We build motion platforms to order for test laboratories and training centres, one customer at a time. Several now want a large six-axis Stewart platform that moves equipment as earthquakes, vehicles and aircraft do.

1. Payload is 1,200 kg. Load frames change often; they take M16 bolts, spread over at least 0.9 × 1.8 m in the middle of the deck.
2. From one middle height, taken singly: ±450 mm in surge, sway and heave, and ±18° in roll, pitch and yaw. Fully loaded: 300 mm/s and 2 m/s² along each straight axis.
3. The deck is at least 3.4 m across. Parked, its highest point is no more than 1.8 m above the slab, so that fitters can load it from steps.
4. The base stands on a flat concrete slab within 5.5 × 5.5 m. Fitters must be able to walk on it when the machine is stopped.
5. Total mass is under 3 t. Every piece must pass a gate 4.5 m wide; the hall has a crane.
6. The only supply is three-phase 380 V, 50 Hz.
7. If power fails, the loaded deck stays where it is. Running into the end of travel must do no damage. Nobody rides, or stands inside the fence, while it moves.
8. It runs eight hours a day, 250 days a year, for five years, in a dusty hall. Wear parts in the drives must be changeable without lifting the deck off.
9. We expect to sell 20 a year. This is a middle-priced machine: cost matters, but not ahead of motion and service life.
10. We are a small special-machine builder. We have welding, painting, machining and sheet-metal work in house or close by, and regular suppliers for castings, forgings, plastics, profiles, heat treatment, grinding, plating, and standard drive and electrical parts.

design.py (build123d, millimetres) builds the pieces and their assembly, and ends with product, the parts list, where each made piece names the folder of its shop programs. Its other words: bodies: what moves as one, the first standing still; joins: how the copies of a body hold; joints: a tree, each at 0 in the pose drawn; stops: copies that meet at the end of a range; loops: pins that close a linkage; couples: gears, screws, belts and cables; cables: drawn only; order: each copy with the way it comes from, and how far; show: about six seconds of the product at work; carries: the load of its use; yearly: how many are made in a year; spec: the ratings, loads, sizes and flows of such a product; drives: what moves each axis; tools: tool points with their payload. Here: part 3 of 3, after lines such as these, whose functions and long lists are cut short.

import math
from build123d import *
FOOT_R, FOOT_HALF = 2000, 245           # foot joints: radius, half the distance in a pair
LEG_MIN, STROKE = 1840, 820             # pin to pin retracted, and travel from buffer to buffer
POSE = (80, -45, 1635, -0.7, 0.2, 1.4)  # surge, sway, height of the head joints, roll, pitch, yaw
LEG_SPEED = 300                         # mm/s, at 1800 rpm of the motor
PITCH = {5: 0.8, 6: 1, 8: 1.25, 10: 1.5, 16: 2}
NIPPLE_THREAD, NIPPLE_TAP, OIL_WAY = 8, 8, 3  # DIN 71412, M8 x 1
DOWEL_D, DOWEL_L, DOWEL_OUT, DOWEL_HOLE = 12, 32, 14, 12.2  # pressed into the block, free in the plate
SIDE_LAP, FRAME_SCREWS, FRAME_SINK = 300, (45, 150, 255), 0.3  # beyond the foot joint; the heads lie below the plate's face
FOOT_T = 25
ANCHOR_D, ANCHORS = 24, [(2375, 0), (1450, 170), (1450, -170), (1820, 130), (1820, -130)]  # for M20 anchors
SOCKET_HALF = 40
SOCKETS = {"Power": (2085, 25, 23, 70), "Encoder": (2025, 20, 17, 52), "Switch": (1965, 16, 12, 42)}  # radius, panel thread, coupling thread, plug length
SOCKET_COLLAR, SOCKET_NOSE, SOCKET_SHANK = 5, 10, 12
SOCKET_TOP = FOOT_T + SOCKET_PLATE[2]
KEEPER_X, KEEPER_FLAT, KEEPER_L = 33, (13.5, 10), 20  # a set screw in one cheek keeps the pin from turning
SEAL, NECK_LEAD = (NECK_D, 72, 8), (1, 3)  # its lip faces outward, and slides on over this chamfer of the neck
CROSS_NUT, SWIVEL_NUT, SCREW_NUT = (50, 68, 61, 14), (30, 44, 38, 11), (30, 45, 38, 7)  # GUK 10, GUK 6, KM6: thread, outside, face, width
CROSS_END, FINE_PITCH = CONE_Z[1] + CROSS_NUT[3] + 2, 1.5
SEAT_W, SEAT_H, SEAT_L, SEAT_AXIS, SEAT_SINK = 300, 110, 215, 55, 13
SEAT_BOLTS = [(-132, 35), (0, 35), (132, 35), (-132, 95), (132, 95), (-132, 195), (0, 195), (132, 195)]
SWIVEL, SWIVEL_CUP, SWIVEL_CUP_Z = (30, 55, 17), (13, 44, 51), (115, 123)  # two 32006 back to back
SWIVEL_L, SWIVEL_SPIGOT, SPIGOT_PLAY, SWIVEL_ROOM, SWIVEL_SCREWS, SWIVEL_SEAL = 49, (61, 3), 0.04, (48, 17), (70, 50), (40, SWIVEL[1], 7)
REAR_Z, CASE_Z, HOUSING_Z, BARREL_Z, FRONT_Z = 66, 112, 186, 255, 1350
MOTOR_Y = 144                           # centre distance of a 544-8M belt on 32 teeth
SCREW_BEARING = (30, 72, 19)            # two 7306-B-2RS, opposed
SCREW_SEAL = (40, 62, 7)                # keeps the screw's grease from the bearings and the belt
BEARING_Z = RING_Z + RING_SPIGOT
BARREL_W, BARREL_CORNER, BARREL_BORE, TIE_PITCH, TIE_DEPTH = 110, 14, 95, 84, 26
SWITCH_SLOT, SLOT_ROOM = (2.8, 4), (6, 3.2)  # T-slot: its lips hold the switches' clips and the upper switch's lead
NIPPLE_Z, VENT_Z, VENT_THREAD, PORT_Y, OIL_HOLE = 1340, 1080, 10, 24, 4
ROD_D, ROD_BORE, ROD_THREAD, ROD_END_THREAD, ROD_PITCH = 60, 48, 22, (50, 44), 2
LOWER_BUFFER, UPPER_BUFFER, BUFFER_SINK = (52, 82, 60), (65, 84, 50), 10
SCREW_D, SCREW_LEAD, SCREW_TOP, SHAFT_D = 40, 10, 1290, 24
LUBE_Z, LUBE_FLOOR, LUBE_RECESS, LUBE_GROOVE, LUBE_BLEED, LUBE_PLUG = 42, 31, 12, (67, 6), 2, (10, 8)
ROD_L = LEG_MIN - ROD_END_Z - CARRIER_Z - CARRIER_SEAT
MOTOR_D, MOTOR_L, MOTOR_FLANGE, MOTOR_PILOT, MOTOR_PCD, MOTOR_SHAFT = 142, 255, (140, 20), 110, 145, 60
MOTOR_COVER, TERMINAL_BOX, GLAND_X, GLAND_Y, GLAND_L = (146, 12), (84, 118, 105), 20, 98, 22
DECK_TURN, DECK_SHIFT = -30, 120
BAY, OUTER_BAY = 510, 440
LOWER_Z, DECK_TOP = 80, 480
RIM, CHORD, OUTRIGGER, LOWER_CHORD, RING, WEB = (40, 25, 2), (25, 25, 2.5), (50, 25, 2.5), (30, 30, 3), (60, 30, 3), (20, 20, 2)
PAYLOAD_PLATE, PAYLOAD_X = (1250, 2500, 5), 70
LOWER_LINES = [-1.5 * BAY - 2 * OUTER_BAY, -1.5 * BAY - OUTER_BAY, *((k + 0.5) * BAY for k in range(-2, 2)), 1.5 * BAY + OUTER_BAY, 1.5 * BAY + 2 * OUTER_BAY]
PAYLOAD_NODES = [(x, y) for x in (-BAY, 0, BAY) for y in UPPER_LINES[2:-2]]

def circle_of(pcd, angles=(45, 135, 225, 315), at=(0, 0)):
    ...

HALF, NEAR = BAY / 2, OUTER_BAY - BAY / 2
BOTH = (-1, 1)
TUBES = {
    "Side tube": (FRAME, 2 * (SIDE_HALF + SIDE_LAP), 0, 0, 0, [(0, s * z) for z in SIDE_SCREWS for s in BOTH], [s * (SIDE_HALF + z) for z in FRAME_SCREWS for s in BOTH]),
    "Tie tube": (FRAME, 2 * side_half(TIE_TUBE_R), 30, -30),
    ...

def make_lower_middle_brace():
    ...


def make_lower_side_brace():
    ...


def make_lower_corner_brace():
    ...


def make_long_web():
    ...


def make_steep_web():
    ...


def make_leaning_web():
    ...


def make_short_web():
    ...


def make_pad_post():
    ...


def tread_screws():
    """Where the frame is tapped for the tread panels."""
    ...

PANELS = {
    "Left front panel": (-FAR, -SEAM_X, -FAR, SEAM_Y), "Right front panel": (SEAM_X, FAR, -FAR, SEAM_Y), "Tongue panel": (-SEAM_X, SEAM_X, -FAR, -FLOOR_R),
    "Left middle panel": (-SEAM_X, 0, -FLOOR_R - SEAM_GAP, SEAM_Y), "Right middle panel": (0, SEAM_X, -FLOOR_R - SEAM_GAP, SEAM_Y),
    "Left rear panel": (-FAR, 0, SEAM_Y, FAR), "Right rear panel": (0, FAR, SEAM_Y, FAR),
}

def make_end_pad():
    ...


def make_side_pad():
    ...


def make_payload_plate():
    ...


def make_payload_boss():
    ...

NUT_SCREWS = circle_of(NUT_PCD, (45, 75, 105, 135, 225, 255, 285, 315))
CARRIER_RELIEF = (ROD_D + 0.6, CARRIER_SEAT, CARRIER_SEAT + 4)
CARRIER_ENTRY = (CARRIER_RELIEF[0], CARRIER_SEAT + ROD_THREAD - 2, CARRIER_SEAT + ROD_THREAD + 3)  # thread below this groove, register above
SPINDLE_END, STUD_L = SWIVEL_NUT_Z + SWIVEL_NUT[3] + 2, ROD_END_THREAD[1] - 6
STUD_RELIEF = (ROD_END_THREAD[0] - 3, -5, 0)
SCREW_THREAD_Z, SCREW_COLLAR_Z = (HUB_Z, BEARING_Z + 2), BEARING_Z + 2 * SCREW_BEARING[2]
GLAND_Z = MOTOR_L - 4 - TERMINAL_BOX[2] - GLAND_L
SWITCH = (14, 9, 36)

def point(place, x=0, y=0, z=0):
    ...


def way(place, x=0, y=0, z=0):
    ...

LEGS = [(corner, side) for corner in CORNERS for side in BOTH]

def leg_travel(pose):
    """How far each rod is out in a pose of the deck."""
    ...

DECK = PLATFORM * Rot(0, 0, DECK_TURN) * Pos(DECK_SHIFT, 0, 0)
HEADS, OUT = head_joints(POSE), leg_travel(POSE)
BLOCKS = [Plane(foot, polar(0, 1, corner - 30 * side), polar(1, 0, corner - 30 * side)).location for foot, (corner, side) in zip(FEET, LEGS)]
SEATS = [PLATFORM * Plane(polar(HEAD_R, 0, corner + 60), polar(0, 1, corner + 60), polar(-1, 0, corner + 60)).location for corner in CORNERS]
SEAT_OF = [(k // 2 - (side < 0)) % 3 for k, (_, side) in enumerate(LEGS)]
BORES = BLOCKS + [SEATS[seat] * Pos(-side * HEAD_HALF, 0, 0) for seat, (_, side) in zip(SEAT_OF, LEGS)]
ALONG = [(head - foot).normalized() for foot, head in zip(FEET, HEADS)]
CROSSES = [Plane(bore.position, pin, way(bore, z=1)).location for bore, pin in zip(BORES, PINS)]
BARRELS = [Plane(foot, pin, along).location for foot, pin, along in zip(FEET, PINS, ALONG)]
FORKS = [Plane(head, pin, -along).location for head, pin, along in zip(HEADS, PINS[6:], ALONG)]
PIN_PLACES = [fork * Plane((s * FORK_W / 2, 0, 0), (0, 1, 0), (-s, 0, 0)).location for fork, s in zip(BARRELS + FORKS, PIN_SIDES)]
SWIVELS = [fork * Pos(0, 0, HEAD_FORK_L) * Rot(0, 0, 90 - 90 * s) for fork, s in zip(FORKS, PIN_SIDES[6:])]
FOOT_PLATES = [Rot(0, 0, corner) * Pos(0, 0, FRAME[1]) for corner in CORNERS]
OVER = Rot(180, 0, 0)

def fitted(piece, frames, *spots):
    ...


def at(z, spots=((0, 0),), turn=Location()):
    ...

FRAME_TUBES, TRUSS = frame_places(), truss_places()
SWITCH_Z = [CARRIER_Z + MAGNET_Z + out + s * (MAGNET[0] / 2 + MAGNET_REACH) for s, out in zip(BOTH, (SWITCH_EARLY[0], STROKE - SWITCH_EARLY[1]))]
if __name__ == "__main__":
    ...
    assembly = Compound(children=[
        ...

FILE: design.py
        *fitted(make_lower_middle_brace(), [DECK], *TRUSS["Lower middle brace"]),  # Lower middle brace
        *fitted(make_lower_side_brace(), [DECK], *TRUSS["Lower side brace"]),  # Lower side brace
        *fitted(make_lower_corner_brace(), [DECK], *TRUSS["Lower corner brace"]),  # Lower corner brace
        *fitted(make_long_web(), [DECK], *TRUSS["Long web"]),  # Long web
        *fitted(make_steep_web(), [DECK], *TRUSS["Steep web"]),  # Steep web
        *fitted(make_leaning_web(), [DECK], *TRUSS["Leaning web"]),  # Leaning web
        *fitted(make_short_web(), [DECK], *TRUSS["Short web"]),  # Short web
        *fitted(make_pad_post(), [DECK], *TRUSS["Pad post"]),  # Pad post
        DECK * Pos(0, 0, SEAT_AXIS) * make_end_pad(),  # End pad-1
        *fitted(make_side_pad(), [DECK], *at(SEAT_AXIS), *at(LOWER_Z, turn=OVER)),  # Side pad
        DECK * Pos(PAYLOAD_X, 0, DECK_TOP) * make_payload_plate(),  # Payload plate-1
        *fitted(make_payload_boss(), [DECK], *at(DECK_TOP, PAYLOAD_NODES)),  # Payload boss
    ])


# ================================================================ the product
def nth(name, k=0, each=1):
    """The copies of a piece that belong to leg, joint or seat k."""
    return [f"{name}-{k * each + n + 1}" for n in range(each)]


def one(name, k=0):
    return f"{name}-{k + 1}"


def made(name, material, finish, *threads):
    return {name: {"folder": name.lower().replace(" ", "_"), "material": material, "finish": finish, **({"threads": list(threads)} if threads else {})}}


def bought(name, what, finish="steel", **more):
    return {name: {"bought": what, "finish": finish, **more}}


def thread(male, d, pitch, z0, z1, x=0, y=0):
    return {"male": male, "d": d, "pitch": pitch, "from": [x, y, z0], "to": [x, y, z1]}


def bearing(name, what, inner_grams, outer_grams):
    return {**bought(f"{name} inner ring", what, material=BEARING_STEEL, grams=inner_grams), **bought(f"{name} outer ring", what, material=BEARING_STEEL, grams=outer_grams)}


def locknut(name, what, size):
    return bought(name, what, threads=[thread(False, size[0], FINE_PITCH, 0, size[3])])


S235, S355, C45, ALLOY, ALUMINIUM = "mild steel S235", "structural steel S355", "steel C45", "alloy steel 42CrMo4", "aluminium 6061-T6"
PAINT, BLACKENED, TREAD_PAINT = "black paint", "blackened steel", "#4a4644 paint"
BEARING_STEEL, BALL_SCREW = "bearing steel 100Cr6", "ball screw 40 x 10 with preloaded flange nut, DIN 69051, grease hole in the nut's body"
MOTOR = "AC servo motor 380 V 4 kW, 19 N m at 2000 rpm, with 24 V 24 N m brake and multi-turn absolute encoder"
# All screws but the earth terminals go in with medium thread lock.
SCREWS = {"Block screw": "M16x140", "Seat screw": "M16x120", "Joint cap screw": "M6x25", "Fork screw, thread lock": "M10x25", "Rear screw": "M10x65", "Cover screw": "M5x12", "Tie screw": "M10x110",
          "Ring screw": "M8x30", "Front screw": "M10x50", "Motor screw": "M8x35", "Nut screw": "M8x30", "Key screw": "M5x12", "Swivel screw": "M6x60", "Earth screw": "M8x25", "Socket plate screw": "M6x16",
          "End cap screw": "M6x16"}
CONNECTORS = {"Power": "M23 power {}, keyed, 8 poles, 630 V 30 A", "Encoder": "M17 signal {}, keyed, 12 poles", "Switch": "M12 sensor {}, A-coded, 4 poles"}

pieces = {name: entry for group in [
    *[made(name, S235, PAINT) for name in TUBES], *[made(name, S235, TREAD_PAINT) for name in PANELS],
    made("Foot plate", S355, TREAD_PAINT), made("Floor boss", S235, TREAD_PAINT), made("End pad", S355, PAINT), made("Side pad", S355, PAINT), made("Payload plate", S235, PAINT),
    made("Payload boss", S355, PAINT), made("Socket plate", S235, TREAD_PAINT), made("Socket well", S235, TREAD_PAINT),
    made("Foot block", S355, PAINT), made("Head seat", S355, PAINT), made("Joint cap", C45, BLACKENED), made("End cap", C45, BLACKENED),
    made("Cross shaft", ALLOY, BLACKENED), made("Joint pin", C45, BLACKENED),
    made("Thrust washer", "phosphor bronze", "bronze"), made("Foot fork", ALLOY, BLACKENED), made("Head fork", ALLOY, BLACKENED), made("Swivel housing", C45, BLACKENED),
    made("Rear plate", S355, BLACKENED), made("Drive case", ALUMINIUM, PAINT), made("Belt cover", S235, PAINT),
    made("Bearing housing", ALUMINIUM, PAINT), made("Bearing ring", C45, BLACKENED), made("Barrel", "aluminium 6063-T6", "aluminium"),
    made("Front cap", ALUMINIUM, PAINT), made("Rod bush", "phosphor bronze", "bronze"), made("Guide key", "phosphor bronze", "bronze"), made("Tip sleeve", "acetal (POM)", "white plastic"),
    made("Buffer plate", S355, BLACKENED), made("Nut carrier", C45, BLACKENED, thread(False, ROD_D, ROD_PITCH, CARRIER_RELIEF[2], CARRIER_ENTRY[1])),
    made("Rod", C45, "chrome", thread(True, ROD_D, ROD_PITCH, 0, ROD_THREAD), thread(False, ROD_END_THREAD[0], ROD_PITCH, ROD_L - ROD_END_THREAD[1], ROD_L)),
    made("Rod end", ALLOY, BLACKENED, thread(True, ROD_END_THREAD[0], ROD_PITCH, -STUD_L, STUD_RELIEF[1])),
    *[bought(name, f"ISO4762 {size}", BLACKENED) for name, size in SCREWS.items()],
    bought("Tread screw", "ISO10642 M6x12", BLACKENED), bought("Frame screw", "ISO10642 M10x35", BLACKENED), bought("Pin set screw", f"ISO4026 M8x{KEEPER_L}", BLACKENED),
    bought("Jack screw", "ISO4017 M6x20", BLACKENED), bought("Jack nut", "ISO4035 M6", BLACKENED), bought("Motor washer", "ISO7089 M8"), bought("Earth washer", "ISO7089 M8"),
    bought("Block dowel", f"ISO2338 {DOWEL_D}x{DOWEL_L}"), bought("Seat dowel", f"ISO2338 {DOWEL_D}x{DOWEL_L}"),
    bought("Tip bearing", "BEARING 6202"), bought("Magnet", "NdFeB bar magnet 80 x 10 x 5, magnetised through its thickness, south pole outward", "nickel", grams=30),
    bearing("Joint bearing", "tapered roller bearing 32010, 50 x 80 x 20", 260, 130), bearing("Swivel bearing", "tapered roller bearing 32006, 30 x 55 x 17", 110, 60),
    bearing("Screw bearing", "sealed 40 degree angular contact ball bearing 7306-B-2RS for pairing, 30 x 72 x 19", 150, 200),
    bought("Needle bearing", "sealed drawn cup needle roller bearing HK3018-RS, 30 x 37 x 18", grams=37),
    locknut("Cross locknut", "self-locking locknut GUK 10, M50 x 1.5", CROSS_NUT), locknut("Swivel locknut", "self-locking locknut GUK 6, M30 x 1.5", SWIVEL_NUT),
    locknut("Screw locknut", "DIN 981 locknut KM6, M30 x 1.5, set with thread lock", SCREW_NUT),
    bought("Pin circlip", "DIN 471 circlip 30 x 1.5", BLACKENED, material="spring steel", flexible=True), bought("Tip circlip", "DIN 471 circlip 15 x 1", BLACKENED, material="spring steel", flexible=True),
    *[bought(name, "radial shaft seal {} x {} x {}".format(*size), "black rubber", material="rubber NBR") for name, size in (("Shaft seal", SEAL), ("Screw seal", SCREW_SEAL), ("Swivel seal", SWIVEL_SEAL))],
    bought("Rod wiper", "metal-cased rod wiper seal 60 x 70 x 7", "black rubber", material="TPU"),
    *[bought(name, "polyurethane buffer {} x {} x {}".format(*size), "#c8a040 plastic", material="TPU") for name, size in (("Lower buffer", LOWER_BUFFER), ("Upper buffer", UPPER_BUFFER))],
    bought("Guide band", "slit PTFE guide band 95 x 25 x 1.5", "brown plastic", material="PTFE", flexible=True),
    bought("Ball screw", BALL_SCREW, material=BEARING_STEEL, grams=10500, threads=[thread(True, SCREW_BEARING[0], FINE_PITCH, *SCREW_THREAD_Z)]), bought("Ball nut", BALL_SCREW, material=BEARING_STEEL, grams=1700),
    bought("Pulley", "toothed pulley 32-8M-30 with hub, bored 24 and 50", grams=1100), bought("Clamping set", "keyless self-centring clamping set 24 x 50, 340 N m", grams=300),
    bought("Belt", "toothed belt HTD 544-8M-30, 8 mm pitch", "black rubber", material="rubber CR", grams=90),
    bought("Servo motor", MOTOR, PAINT, grams=17000, threads=[thread(False, 8, PITCH[8], 0, MOTOR_FLANGE[1], x, y) for x, y in circle_of(MOTOR_PCD)]),
    bought("Motor rotor", MOTOR, grams=5500), bought("Encoder cover", MOTOR, "#3f8fd0 paint", grams=500),
    bought("Limit switch", "magnetic limit switch 24 V, unipolar Hall, PNP normally closed, with slot clip", "black plastic", grams=15),
    *[bought(name, "DIN 71412 grease nipple M8 x 1", threads=[thread(True, NIPPLE_THREAD, 1, 0, -6)]) for name in ("Grease nipple", "Block nipple", "Pin nipple", "Swivel nipple")],
    bought("Nut nipple", "DIN 3405 funnel grease nipple M6", threads=[thread(True, 6, PITCH[6], 0, -5)]), bought("Vent", "sintered bronze breather M10 x 1", "bronze", threads=[thread(True, VENT_THREAD, 1, 0, -6)]),
    bought("Relief valve", "grease relief valve M8 x 1, opens at 0.2 bar", threads=[thread(True, NIPPLE_THREAD, 1, 0, -6)]),
    bought("Port plug", "DIN 906 screw plug M10 x 1", threads=[thread(True, LUBE_PLUG[0], 1, 0, -LUBE_PLUG[1])]),
    *[bought(f"{kind} socket", CONNECTORS[kind].format("feed-through panel socket"), "nickel", grams=4 * panel,
             threads=[thread(True, panel, FINE_PITCH, 0, -SOCKET_SHANK), thread(True, coupling, 1, SOCKET_COLLAR, SOCKET_COLLAR + SOCKET_NOSE)])
      for kind, (_, panel, coupling, _) in SOCKETS.items()],
    *[bought(f"{kind} plug", CONNECTORS[kind].format("plug"), "black plastic", grams=coupling * length // 14, threads=[thread(False, coupling, 1, 0, SOCKET_NOSE)]) for kind, (_, _, coupling, length) in SOCKETS.items()],
] for name, entry in group.items()}


def tube_boxes(places):
    """Name, middle, axes and half sizes of each tube of a frame."""
    return [(one(name, n), tuple(place.position), [tuple(way(place, *axis)) for axis in ((1, 0, 0), (0, 1, 0), (0, 0, 1))], (TUBES[name][0][0] / 2, TUBES[name][0][1] / 2, TUBES[name][1] / 2))
            for name, spots in places.items() for n, place in enumerate(spots)]


def tubes_at(boxes, spot):
    return [name for name, middle, axes, halves in boxes
            if all(abs(u * (spot[0] - middle[0]) + v * (spot[1] - middle[1]) + w * (spot[2] - middle[2])) < half + 0.1 for (u, v, w), half in zip(axes, halves))]


def end_welds(boxes):
    """Each tube is MIG welded to the tube that its end lands on."""
    seats = [box for box in boxes if not any(kind in box[0] for kind in ("web", "brace", "post"))]
    pairs = {tuple(sorted((name, other))) for name, middle, axes, halves in boxes for s in BOTH
             for other in tubes_at(seats, [m + s * a * halves[2] for m, a in zip(middle, axes[2])]) if other != name}
    return [[*pair, "weld"] for pair in sorted(pairs)]

def plate_welds(plate, boxes, spots):
    return [[plate, tube, "weld"] for tube in sorted({tube for spot in spots for tube in tubes_at(boxes, tuple(spot))})]


TRUSS_BOXES = tube_boxes(TRUSS)
BOSSES = [nth("Floor boss", k, len(ANCHORS) + 2) for k in range(3)]
WELDED_UNDER = {**{one("Foot plate", k): [*BOSSES[k][:-2], one("Tie tube", k)] for k in range(3)},
                "Right rear panel-1": BOSSES[0][-2:-1], "Left rear panel-1": BOSSES[0][-1:], "Left front panel-1": BOSSES[1][-2:], "Right front panel-1": BOSSES[2][-2:]}
PAYLOAD_BOSSES = nth("Payload boss", 0, len(PAYLOAD_NODES))
joins = end_welds(TRUSS_BOXES) + [[plate, piece, "weld"] for plate, under in WELDED_UNDER.items() for piece in under]
joins += [[one(a, k), one(b, k), "weld"] for k in range(3) for a, b in (("Socket well", "Cable duct"), ("Foot plate", "Socket well"), ("Foot plate", "Cable duct"))]
joins += plate_welds("End pad-1", TRUSS_BOXES, [(LOWER_LINES[1], 0, LOWER_Z), *[(x, s * HALF, LOWER_Z) for x in (LOWER_LINES[0], LOWER_LINES[1] - HALF) for s in BOTH]])
for k, s in enumerate((1, -1)):
    joins += plate_welds(one("Side pad", k), TRUSS_BOXES, [(x, s * y, LOWER_Z) for x, y in ((HALF, 2 * BAY), (BAY + HALF, 2 * BAY), (BAY + HALF, LOWER_LINES[-2]), (BAY, LOWER_LINES[-3]), (BAY, LOWER_LINES[-2]))])
    joins += [[one("Side pad", k), post, "weld"] for post in nth("Pad post", 1 - k, 2)]
joins += plate_welds("Payload plate-1", TRUSS_BOXES, [(x + beside, y, DECK_TOP) for x, y in PAYLOAD_NODES for beside in (0, HALF / 2)])
for boss, (x, y) in zip(PAYLOAD_BOSSES, PAYLOAD_NODES):
    joins += plate_welds(boss, TRUSS_BOXES, [(x + s * CHORD[0] * 0.75, y, DECK_TOP) for s in (-1, 0, 1)])


def copies(places, *names):
    return [one(name, n) for name in names for n in range(len(places[name]))]


def put(what, place=Location(), source=(0, 0, 1), travel=60, **more):
    """One step of assembly; source is given on the axes of place."""
    return {"put": what if isinstance(what, list) else [what], "from": list(way(place, *source)), "travel": travel, **more}


def group(name, steps):
    return {"group": name, "steps": [{"put": steps[0]}, *steps[1:]]}


BELOW, LEFT, RIGHT = (0, 0, -1), (-1, 0, 0), (1, 0, 0)
bodies, joints, loops, couples, stops, drives, cables = {"base": [], "deck": []}, [], [], [], [], [], []
order = [
    {"put": copies(FRAME_TUBES, "Side tube", "Cross joist", "Rear joist", "Front joist", "Tongue bearer")},
    *[group(f"cable way {k + 1}", [[one("Socket well", k)], put(one("Cable duct", k))]) for k in range(3)],
    *[step for n, (plate, under) in enumerate(WELDED_UNDER.items())
      for step in (group(f"floor {n + 1}", [[plate], put(under, source=BELOW), *[put(f"@cable way {n + 1}", source=BELOW)] * (n < 3)]), put(f"@floor {n + 1}"))],
    put(["Left middle panel-1", "Right middle panel-1", "Tongue panel-1"]),
    put(nth("Frame screw", 0, 6 * len(FRAME_SCREWS))), put(nth("Tread screw", 0, len(tread_screws()))),
    *[step for k in range(3) for step in (group(f"sockets {k + 1}", [[one("Socket plate", k)], put([copy for kind in SOCKETS for copy in nth(f"{kind} socket", k, 2)])]), put(f"@sockets {k + 1}"))],
    put(nth("Socket plate screw", 0, 12)),
    put(nth("Earth washer", 0, 3)), put(nth("Earth screw", 0, 3)),
    group("truss", [
        copies(TRUSS, "Long ring tube"), put(copies(TRUSS, "Short ring tube"), DECK), put(copies(TRUSS, "Lower girder", "Lower chord"), DECK),
        put(copies(TRUSS, "Long lower strut", "Short lower strut"), DECK), put(copies(TRUSS, "Lower middle brace", "Lower side brace", "Lower corner brace"), DECK),
        put(["End pad-1", *nth("Side pad", 0, 2)], DECK, BELOW),
        *[put(copies(TRUSS, name), DECK, travel=400) for name in ("Pad post", "Long web", "Steep web", "Leaning web", "Short web")],
        put(copies(TRUSS, "Long rim"), DECK), put(copies(TRUSS, "Short rim"), DECK), put(copies(TRUSS, "Upper girder"), DECK),
        put(copies(TRUSS, "Upper chord")[-2:], DECK), put(copies(TRUSS, "Upper chord")[:-2], DECK),
        put(copies(TRUSS, "Long upper strut", "Short upper strut", "Outrigger"), DECK),
        put(copies(TRUSS, "Upper middle brace", "Upper side brace", "Upper corner brace", "Rim brace"), DECK), put(PAYLOAD_BOSSES, DECK), put("Payload plate-1", DECK)]),
]
bodies["deck"] += [*copies(TRUSS, *TRUSS), "End pad-1", *nth("Side pad", 0, 2), "Payload plate-1", *PAYLOAD_BOSSES, *nth("Head seat", 0, 3), *nth("Seat dowel", 0, 6), *nth("Seat screw", 0, 3 * len(SEAT_BOLTS))]

# The twelve Hooke joints: six at the feet, six at the heads.
CROSS_BODIES = [f"{end} cross {k + 1}" for end in ("foot", "head") for k in range(6)]
for j, (bore, cross) in enumerate(zip(BORES, CROSSES)):
    inner, outer = nth("Joint bearing inner ring", j, 2), nth("Joint bearing outer ring", j, 2)
    shaft, needles, washers = one("Cross shaft", j), nth("Needle bearing", j, 2), nth("Thrust washer", j, 2)
    bodies[CROSS_BODIES[j]] = [shaft, *inner, one("Cross locknut", j), *needles, *washers]
    bodies["base" if j < 6 else "deck"] += [*outer, *[one(name, j) for name in ("Joint cap", "Shaft seal", "End cap", "Relief valve", "Block nipple")], *nth("Joint cap screw", j, 4), *nth("End cap screw", j, 4)]
    joins += [[one("Shaft seal", j), one("Joint cap", j), "press"], *[[ring, shaft, "press"] for ring in (inner[0], *needles)], *[[washer, shaft, "glue"] for washer in washers]]
    order += [
        group(f"cap {j + 1}", [[one("Joint cap", j)], put(one("Shaft seal", j), bore, travel=20)]),
        group(f"cartridge {j + 1}", [
            [shaft], *[put(piece, cross, source, 30) for pair in (needles, washers) for piece, source in zip(pair, (LEFT, RIGHT))], put(f"@cap {j + 1}", bore, travel=220), put([inner[0], outer[0]], bore, travel=200)]),
    ]


def cartridge_steps(j):
    """The shaft goes in from the front; from the rear, the nut sets both bearings free of play."""
    bore, rear = BORES[j], [nth(f"Joint bearing {ring} ring", j, 2)[1] for ring in ("inner", "outer")]
    return [put(f"@cartridge {j + 1}", bore, BELOW, 200), put(nth("Joint cap screw", j, 4), bore, BELOW, 26), put(rear, bore), put(one("Cross locknut", j), bore, travel=40),
            put(one("End cap", j), bore, travel=15), put(nth("End cap screw", j, 4), bore, travel=20), put(one("Relief valve", j), bore, travel=10), put(one("Block nipple", j), bore, (0, 1, 0), 25)]


def pin_steps(j):
    pin = PIN_PLACES[j]
    return [put(one("Joint pin", j), pin, BELOW, 100), put(one("Pin circlip", j), pin, travel=10), put(one("Pin set screw", j), pin, RIGHT, 25), put(one("Pin nipple", j), pin, BELOW, 10)]


def pin_pieces(j):
    return [one(name, j) for name in ("Joint pin", "Pin circlip", "Pin set screw", "Pin nipple")]


def hinge(name, on, moves, place, axis):
    return {"name": name, "type": "hinge", "on": on, "moves": moves, "at": list(place.position), "axis": list(way(place, *axis))}


def cable(d, *stations):
    return {"d": d, "finish": "black rubber", "through": [[body, list(point(place, *spot)), list(way(place, *heading))] for body, place, spot, heading in stations]}


# The control cabinet with its cables as far as the sockets, the floor anchors and the fence round the platform are left off
# The cabinet holds the main switch, a type B residual-current breaker, a 16 A fuse for each drive, the braking resistors,
# and a two-channel stop, wired to the fence's gate too, that cuts the drives and sets the brakes. It supplies:
#   380 V three-phase, 9 A rated and 17 A peak a leg, from that leg's servo drive: power cable, 4 x 2.5 mm2, to the motor's windings and frame
#   24 V, 1 A a leg, from the drive's brake output: two 1 mm2 cores of the power cable, to the brake
#   5 V, 0.2 A a leg, from the drive's feedback input: encoder cable, 4 x 2 x 0.25 mm2, to the absolute encoder
#   24 V, 20 mA each, from the drive's two limit inputs: a lead of 3 x 0.14 mm2 to each limit switch
#   protective earth, 10 mm2, through the duct and the socket plate's notch to the earth screw of each foot plate
# The brake holds the rod through the belt: the deck is parked on the lower buffers before a belt or a motor is changed.
# An open switch bars its leg's travel toward that buffer; only the keyed parking mode creeps on, at limited torque.
for k, (barrel_at, fork_at) in enumerate(zip(BARRELS, FORKS)):
    n, side = k + 1, LEGS[k][1]
    leg, barrel, rod, fork, screw, rotor = f"leg {n}", f"barrel {n}", f"rod {n}", f"fork {n}", f"screw {n}", f"rotor {n}"
    own = {name: one(name, k) for name in pieces}
    inner, outer = nth("Screw bearing inner ring", k, 2), nth("Screw bearing outer ring", k, 2)
    pulleys, clamps, keys, switches, cones, cups = (nth(name, k, 2) for name in ("Pulley", "Clamping set", "Guide key", "Limit switch", "Swivel bearing inner ring", "Swivel bearing outer ring"))
    four = {name: nth(name, k, 4) for name in ("Fork screw, thread lock", "Rear screw", "Cover screw", "Tie screw", "Ring screw", "Front screw", "Motor washer", "Motor screw")}

    bodies[barrel] = [own[name] for name in ("Barrel", "Foot fork", "Rear plate", "Drive case", "Belt cover", "Belt", "Bearing housing", "Bearing ring", "Screw seal", "Lower buffer", "Upper buffer", "Front cap", "Rod bush",
                                             "Rod wiper", "Grease nipple", "Vent", "Port plug", "Servo motor", "Encoder cover", "Jack screw", "Jack nut")] + pin_pieces(k) + outer + switches + sum(four.values(), [])
    bodies[screw] = [own[name] for name in ("Ball screw", "Screw locknut", "Tip bearing", "Tip sleeve", "Tip circlip")] + inner + [pulleys[0], clamps[0]]
    bodies[rotor] = [own["Motor rotor"], pulleys[1], clamps[1]]
    bodies[rod] = [own[name] for name in ("Rod", "Ball nut", "Buffer plate", "Nut carrier", "Nut nipple", "Guide band", "Magnet", "Rod end", "Swivel locknut")] + cones + keys + nth("Key screw", k, 2) + nth("Nut screw", k, len(NUT_SCREWS))
    bodies[fork] = [own[name] for name in ("Head fork", "Swivel housing", "Swivel seal", "Swivel nipple")] + cups + pin_pieces(k + 6) + nth("Swivel screw", k, 4)

    joins += [[own[a], own[b], how] for a, b, how in (
        ("Lower buffer", "Bearing housing", "glue"), ("Upper buffer", "Front cap", "glue"), ("Rod bush", "Front cap", "press"), ("Rod wiper", "Front cap", "press"), ("Magnet", "Nut carrier", "glue"),
        ("Guide band", "Nut carrier", "snap"), ("Tip bearing", "Tip sleeve", "snap"), ("Tip circlip", "Ball screw", "snap"), ("Screw seal", "Bearing housing", "press"), ("Swivel seal", "Swivel housing", "press"))]
    joins += [[one("Pin circlip", j), one("Joint pin", j), "snap"] for j in (k, k + 6)] + [[switch, own["Barrel"], "clamp"] for switch in switches]
    joins += [[cones[1], own["Rod end"], "press"]] + [[ring, own["Ball screw"], "press"] for ring in inner] + [[dowel, own["Foot block"], "press"] for dowel in nth("Block dowel", k, 2)]
    joins += [[clamp, other, "press"] for clamp, pulley, shaft in zip(clamps, pulleys, (own["Ball screw"], own["Motor rotor"])) for other in (pulley, shaft)]

    # The hinges have no stops: the six strokes bound them, to 51 degrees at the foot roll, 32 to 60 at the foot pin, -21 to 35 at the head pin and 7 to 85 at the head roll.
    # With the buffers squeezed by 25 below and 20 above, the links still clear each other by 2.5.
    joints += [
        hinge(f"foot roll {n}", "base", CROSS_BODIES[k], CROSSES[k], (0, 0, 1)),
        hinge(f"foot pin {n}", CROSS_BODIES[k], barrel, CROSSES[k], RIGHT),
        {"name": leg, "type": "slide", "on": barrel, "moves": rod, "at": list(point(barrel_at, z=FRONT_Z)), "axis": list(ALONG[k]), "range": [-OUT[k], STROKE - OUT[k]]},
        hinge(f"swivel {n}", rod, fork, fork_at * Pos(0, 0, sum(SWIVEL_CUP_Z) / 2), (0, 0, 1)),
        hinge(f"head pin {n}", fork, CROSS_BODIES[k + 6], CROSSES[k + 6], RIGHT),
        hinge(screw, barrel, screw, barrel_at * Pos(0, 0, BEARING_Z + SCREW_BEARING[2]), (0, 0, 1)),
        hinge(rotor, barrel, rotor, barrel_at * Pos(0, MOTOR_Y, HOUSING_Z), (0, 0, 1)),
    ]
    head_roll = hinge(f"head roll {n}", CROSS_BODIES[k + 6], "deck", CROSSES[k + 6], (0, 0, 1))
    if k:
        loops += [{"between": [CROSS_BODIES[k + 6], "deck"], "at": list(point(CROSSES[k + 6], z=z)), "axis": head_roll["axis"]} for z in (0, CROSS_END)]
    else:
        joints.append(head_roll)
    couples += [{"follows": screw, "drive": leg, "ratio": -360 / SCREW_LEAD, "between": [own["Ball screw"], own["Ball nut"]], "unit": True},
                {"follows": rotor, "drive": screw, "between": pulleys[::-1], "belt": own["Belt"]}]
    stops += [{"joint": leg, "at": -OUT[k], "between": [own["Buffer plate"], own["Lower buffer"]]}, {"joint": leg, "at": STROKE - OUT[k], "between": [own["Nut carrier"], own["Upper buffer"]]}]
    drives.append({"joint": leg, "by": [own["Servo motor"], own["Motor rotor"]], "rated": 10000, "peak": 18000, "speed": LEG_SPEED, "brake": True})

    def down(what, travel=40):
        return put(what, barrel_at, travel=travel)

    def up(what, travel=40):
        return put(what, barrel_at, BELOW, travel)

    order += [
        group(f"block {n}", [[own["Foot block"]], put(nth("Block dowel", k, 2), BLOCKS[k], (0, -1, 0), 20), *cartridge_steps(k)]),
        group(f"tip {n}", [[own["Tip sleeve"]], down(own["Tip bearing"], 20)]),
        group(f"housing {n}", [[own["Bearing housing"]], down(own["Lower buffer"], 15), up(own["Screw seal"], 55)]),
        group(f"jack {n}", [[own["Jack screw"]], put(own["Jack nut"], barrel_at, (0, -1, 0), 15)]),
        group(f"gland {n}", [[own["Front cap"]], up(own["Rod bush"], 60), up(own["Upper buffer"], 15), down(own["Rod wiper"], 10)]),
        group(f"foot {n}", [[own["Rear plate"]], up(own["Foot fork"], 10), down(four["Fork screw, thread lock"])]),
        group(f"swivel {n}", [[own["Swivel housing"]], up([cones[1], cups[1]]), up(own["Swivel seal"], 10), put(own["Swivel nipple"], SWIVELS[k], RIGHT, 10)]),
        group(f"head {n}", [[own["Rod end"]], down(f"@swivel {n}", 70), down([cones[0], cups[0]]), down(own["Swivel locknut"], 15), down(own["Head fork"]), up(nth("Swivel screw", k, 4), 61)]),
        group(leg, [
            [own["Ball screw"], own["Ball nut"]], down(own["Nut carrier"], SCREW_TOP), up(own["Buffer plate"], SCREW_TOP), up(nth("Nut screw", k, len(NUT_SCREWS)), 31),
            put(own["Nut nipple"], barrel_at, RIGHT, 20), down(f"@tip {n}"), down(own["Tip circlip"], 10), down(own["Rod"], SCREW_TOP),
            {"put": [own["Guide band"]], "in_place": "wound"}, put(own["Magnet"], barrel_at, (0, -1, 0), 10),
            *[put(copy, barrel_at, source, 15) for name in ("Guide key", "Key screw") for copy, source in zip(nth(name, k, 2), (LEFT, RIGHT))],
            up(f"@housing {n}", 200), up([inner[0], outer[0]], 105), up([inner[1], outer[1]], 90), up(own["Screw locknut"], 75), up(own["Bearing ring"], 75), up(four["Ring screw"], 31),
            down(own["Barrel"], LEG_MIN), up(own["Drive case"], 70), up(four["Tie screw"], 135), down(f"@gland {n}", STROKE), down(four["Front screw"], 55),
            put(f"@jack {n}", barrel_at, (0, 1, 0), 15), down([own["Servo motor"], own["Motor rotor"], own["Encoder cover"]], 70), up(four["Motor washer"], 65), up(four["Motor screw"], 65),
            # The belt is endless: it is laid round both pulleys and goes in with them
            up(pulleys, 75), up(clamps, 60), {"put": [own["Belt"]], "in_place": "wound"}, up(f"@foot {n}", 10), up(four["Rear screw"], 66),
            up(own["Belt cover"], 10), up(four["Cover screw"], 15), down(f"@head {n}", 50),
            put(switches, barrel_at, (0, -1, 0), 10), put(own["Grease nipple"], barrel_at, (0, 1, 0), 10), put([own["Vent"], own["Port plug"]], barrel_at, RIGHT, 10)]),
        put(f"@block {n}"), put(nth("Block screw", k, 4), travel=145), down(f"@{leg}", 80), *pin_steps(k),
    ]
    if side > 0:
        order.append(put([copy for kind in SOCKETS for copy in nth(f"{kind} plug", k // 2, 2)], travel=120))

    plate, out = FOOT_PLATES[k // 2], 1 if way(barrel_at, x=1).dot(way(FOOT_PLATES[k // 2], y=side)) > 0 else -1
    plugs = {kind: ("base", plate, (radius, side * SOCKET_HALF, SOCKET_TOP + SOCKET_COLLAR + length), BELOW) for kind, (radius, _, _, length) in SOCKETS.items()}
    for kind, d, x, lane in (("Power", 14, -GLAND_X, 0), ("Encoder", 8, GLAND_X, 25)):  # round the motor's inner side, and in a slack loop to the plug
        cables.append(cable(d, (barrel, barrel_at, (-out * x, MOTOR_Y + GLAND_Y, HOUSING_Z + GLAND_Z), BELOW),
                            (barrel, barrel_at, (-out * (60 + lane), MOTOR_Y + 80 - 2 * lane, HOUSING_Z + 40 + lane / 2), (-out, lane / -20 - 0.6, -0.4)),
                            ("base", plate, (FOOT_R - 140 - lane, side * 3 * SOCKET_HALF, 270 - lane), (-0.4, -side * 0.5, -0.8)),
                            ("base", plate, (FOOT_R - 70 - lane, side * SOCKET_HALF, SOCKET_TOP + 160 - 1.5 * lane), (1, -side * 0.1, 0)), plugs[kind]))
    under, slot, beside = -BARREL_W / 2 - 4, SWITCH_SLOT[1] - (BARREL_W + SLOT_ROOM[1]) / 2, SWITCH[0]
    in_slot = [(0, slot, SWITCH_Z[1] - 70), (0, slot, SWITCH_Z[0] + 130), (0, under, SWITCH_Z[0] + 80), (beside, under, SWITCH_Z[0] + SWITCH[2] / 2), (beside, under, SWITCH_Z[0] - SWITCH[2] / 2)]
    for z, x, run in zip(SWITCH_Z, (0, beside), ([], in_slot)):
        cables.append(cable(3, *[(barrel, barrel_at, spot, BELOW) for spot in [(0, under, z - SWITCH[2] / 2), *run]],
                            ("base", plate, (FOOT_R - 200 - x, side * (FOOT_HALF + 150), FOOT_T + 130), (-0.1, -side * 0.2, -1)),
                            ("base", plate, (FOOT_R - 210 - x, side * (FOOT_HALF + 20), FOOT_T + 15), (0.1, -side, 0)),
                            ("base", plate, (FOOT_R - 150 - x, side * 3 * SOCKET_HALF, FOOT_T + 30), (1, -side, 0.3)),
                            ("base", plate, (SOCKETS["Switch"][0] - 40, side * (SOCKET_HALF + 10), SOCKET_TOP + 80 + x / 2), (1, -side * 0.3, 0.2)), plugs["Switch"]))

for k, seat in enumerate(SEATS):
    heads = [j + 6 for j in range(6) if SEAT_OF[j] == k]
    joins += [[dowel, one("Head seat", k), "press"] for dowel in nth("Seat dowel", k, 2)]
    order += [group(f"seat {k + 1}", [[one("Head seat", k)], put(nth("Seat dowel", k, 2), seat, (0, -1, 0), 20), *cartridge_steps(heads[0]), *cartridge_steps(heads[1])]),
              put(f"@seat {k + 1}", seat, travel=100), *pin_steps(heads[0]), *pin_steps(heads[1])]
order += [put("@truss", DECK, travel=100), *[put(nth("Seat screw", k, len(SEAT_BOLTS)), DECK, BELOW, 250) for k in range(3)]]


def flight(*poses):
    """Moves of the deck, each as quick as the drives' speed allows."""
    travels = [leg_travel(pose) for pose in (POSE, *poses, POSE)]
    return [{"move": {f"leg {k + 1}": travel - OUT[k] for k, travel in enumerate(to)}, "seconds": math.ceil(15 * max(abs(a - b) for a, b in zip(start, to)) / LEG_SPEED) / 10}
            for start, to in zip(travels, travels[1:])]


product = {
    "name": "Six-axis Stewart motion platform", "yearly": 20,
    "pieces": pieces, "bodies": bodies, "joins": joins, "joints": joints, "loops": loops, "couples": couples, "stops": stops, "drives": drives, "cables": cables, "order": order,
    "tools": [{"on": "Payload plate-1", "at": list(point(DECK, -DECK_SHIFT, 0, DECK_TOP + PAYLOAD_PLATE[2])), "payload_kg": 1200}],
    "carries": [{"on": PAYLOAD_BOSSES, "newtons": 12000}],
    "show": flight((0, 0, 1500, 6, 0, 0), (0, 0, 1950, 0, 6, 0), (-120, 80, 1780, 0, 0, 7)),
    "spec": {"grams": 2500000, "volts": 380},
}
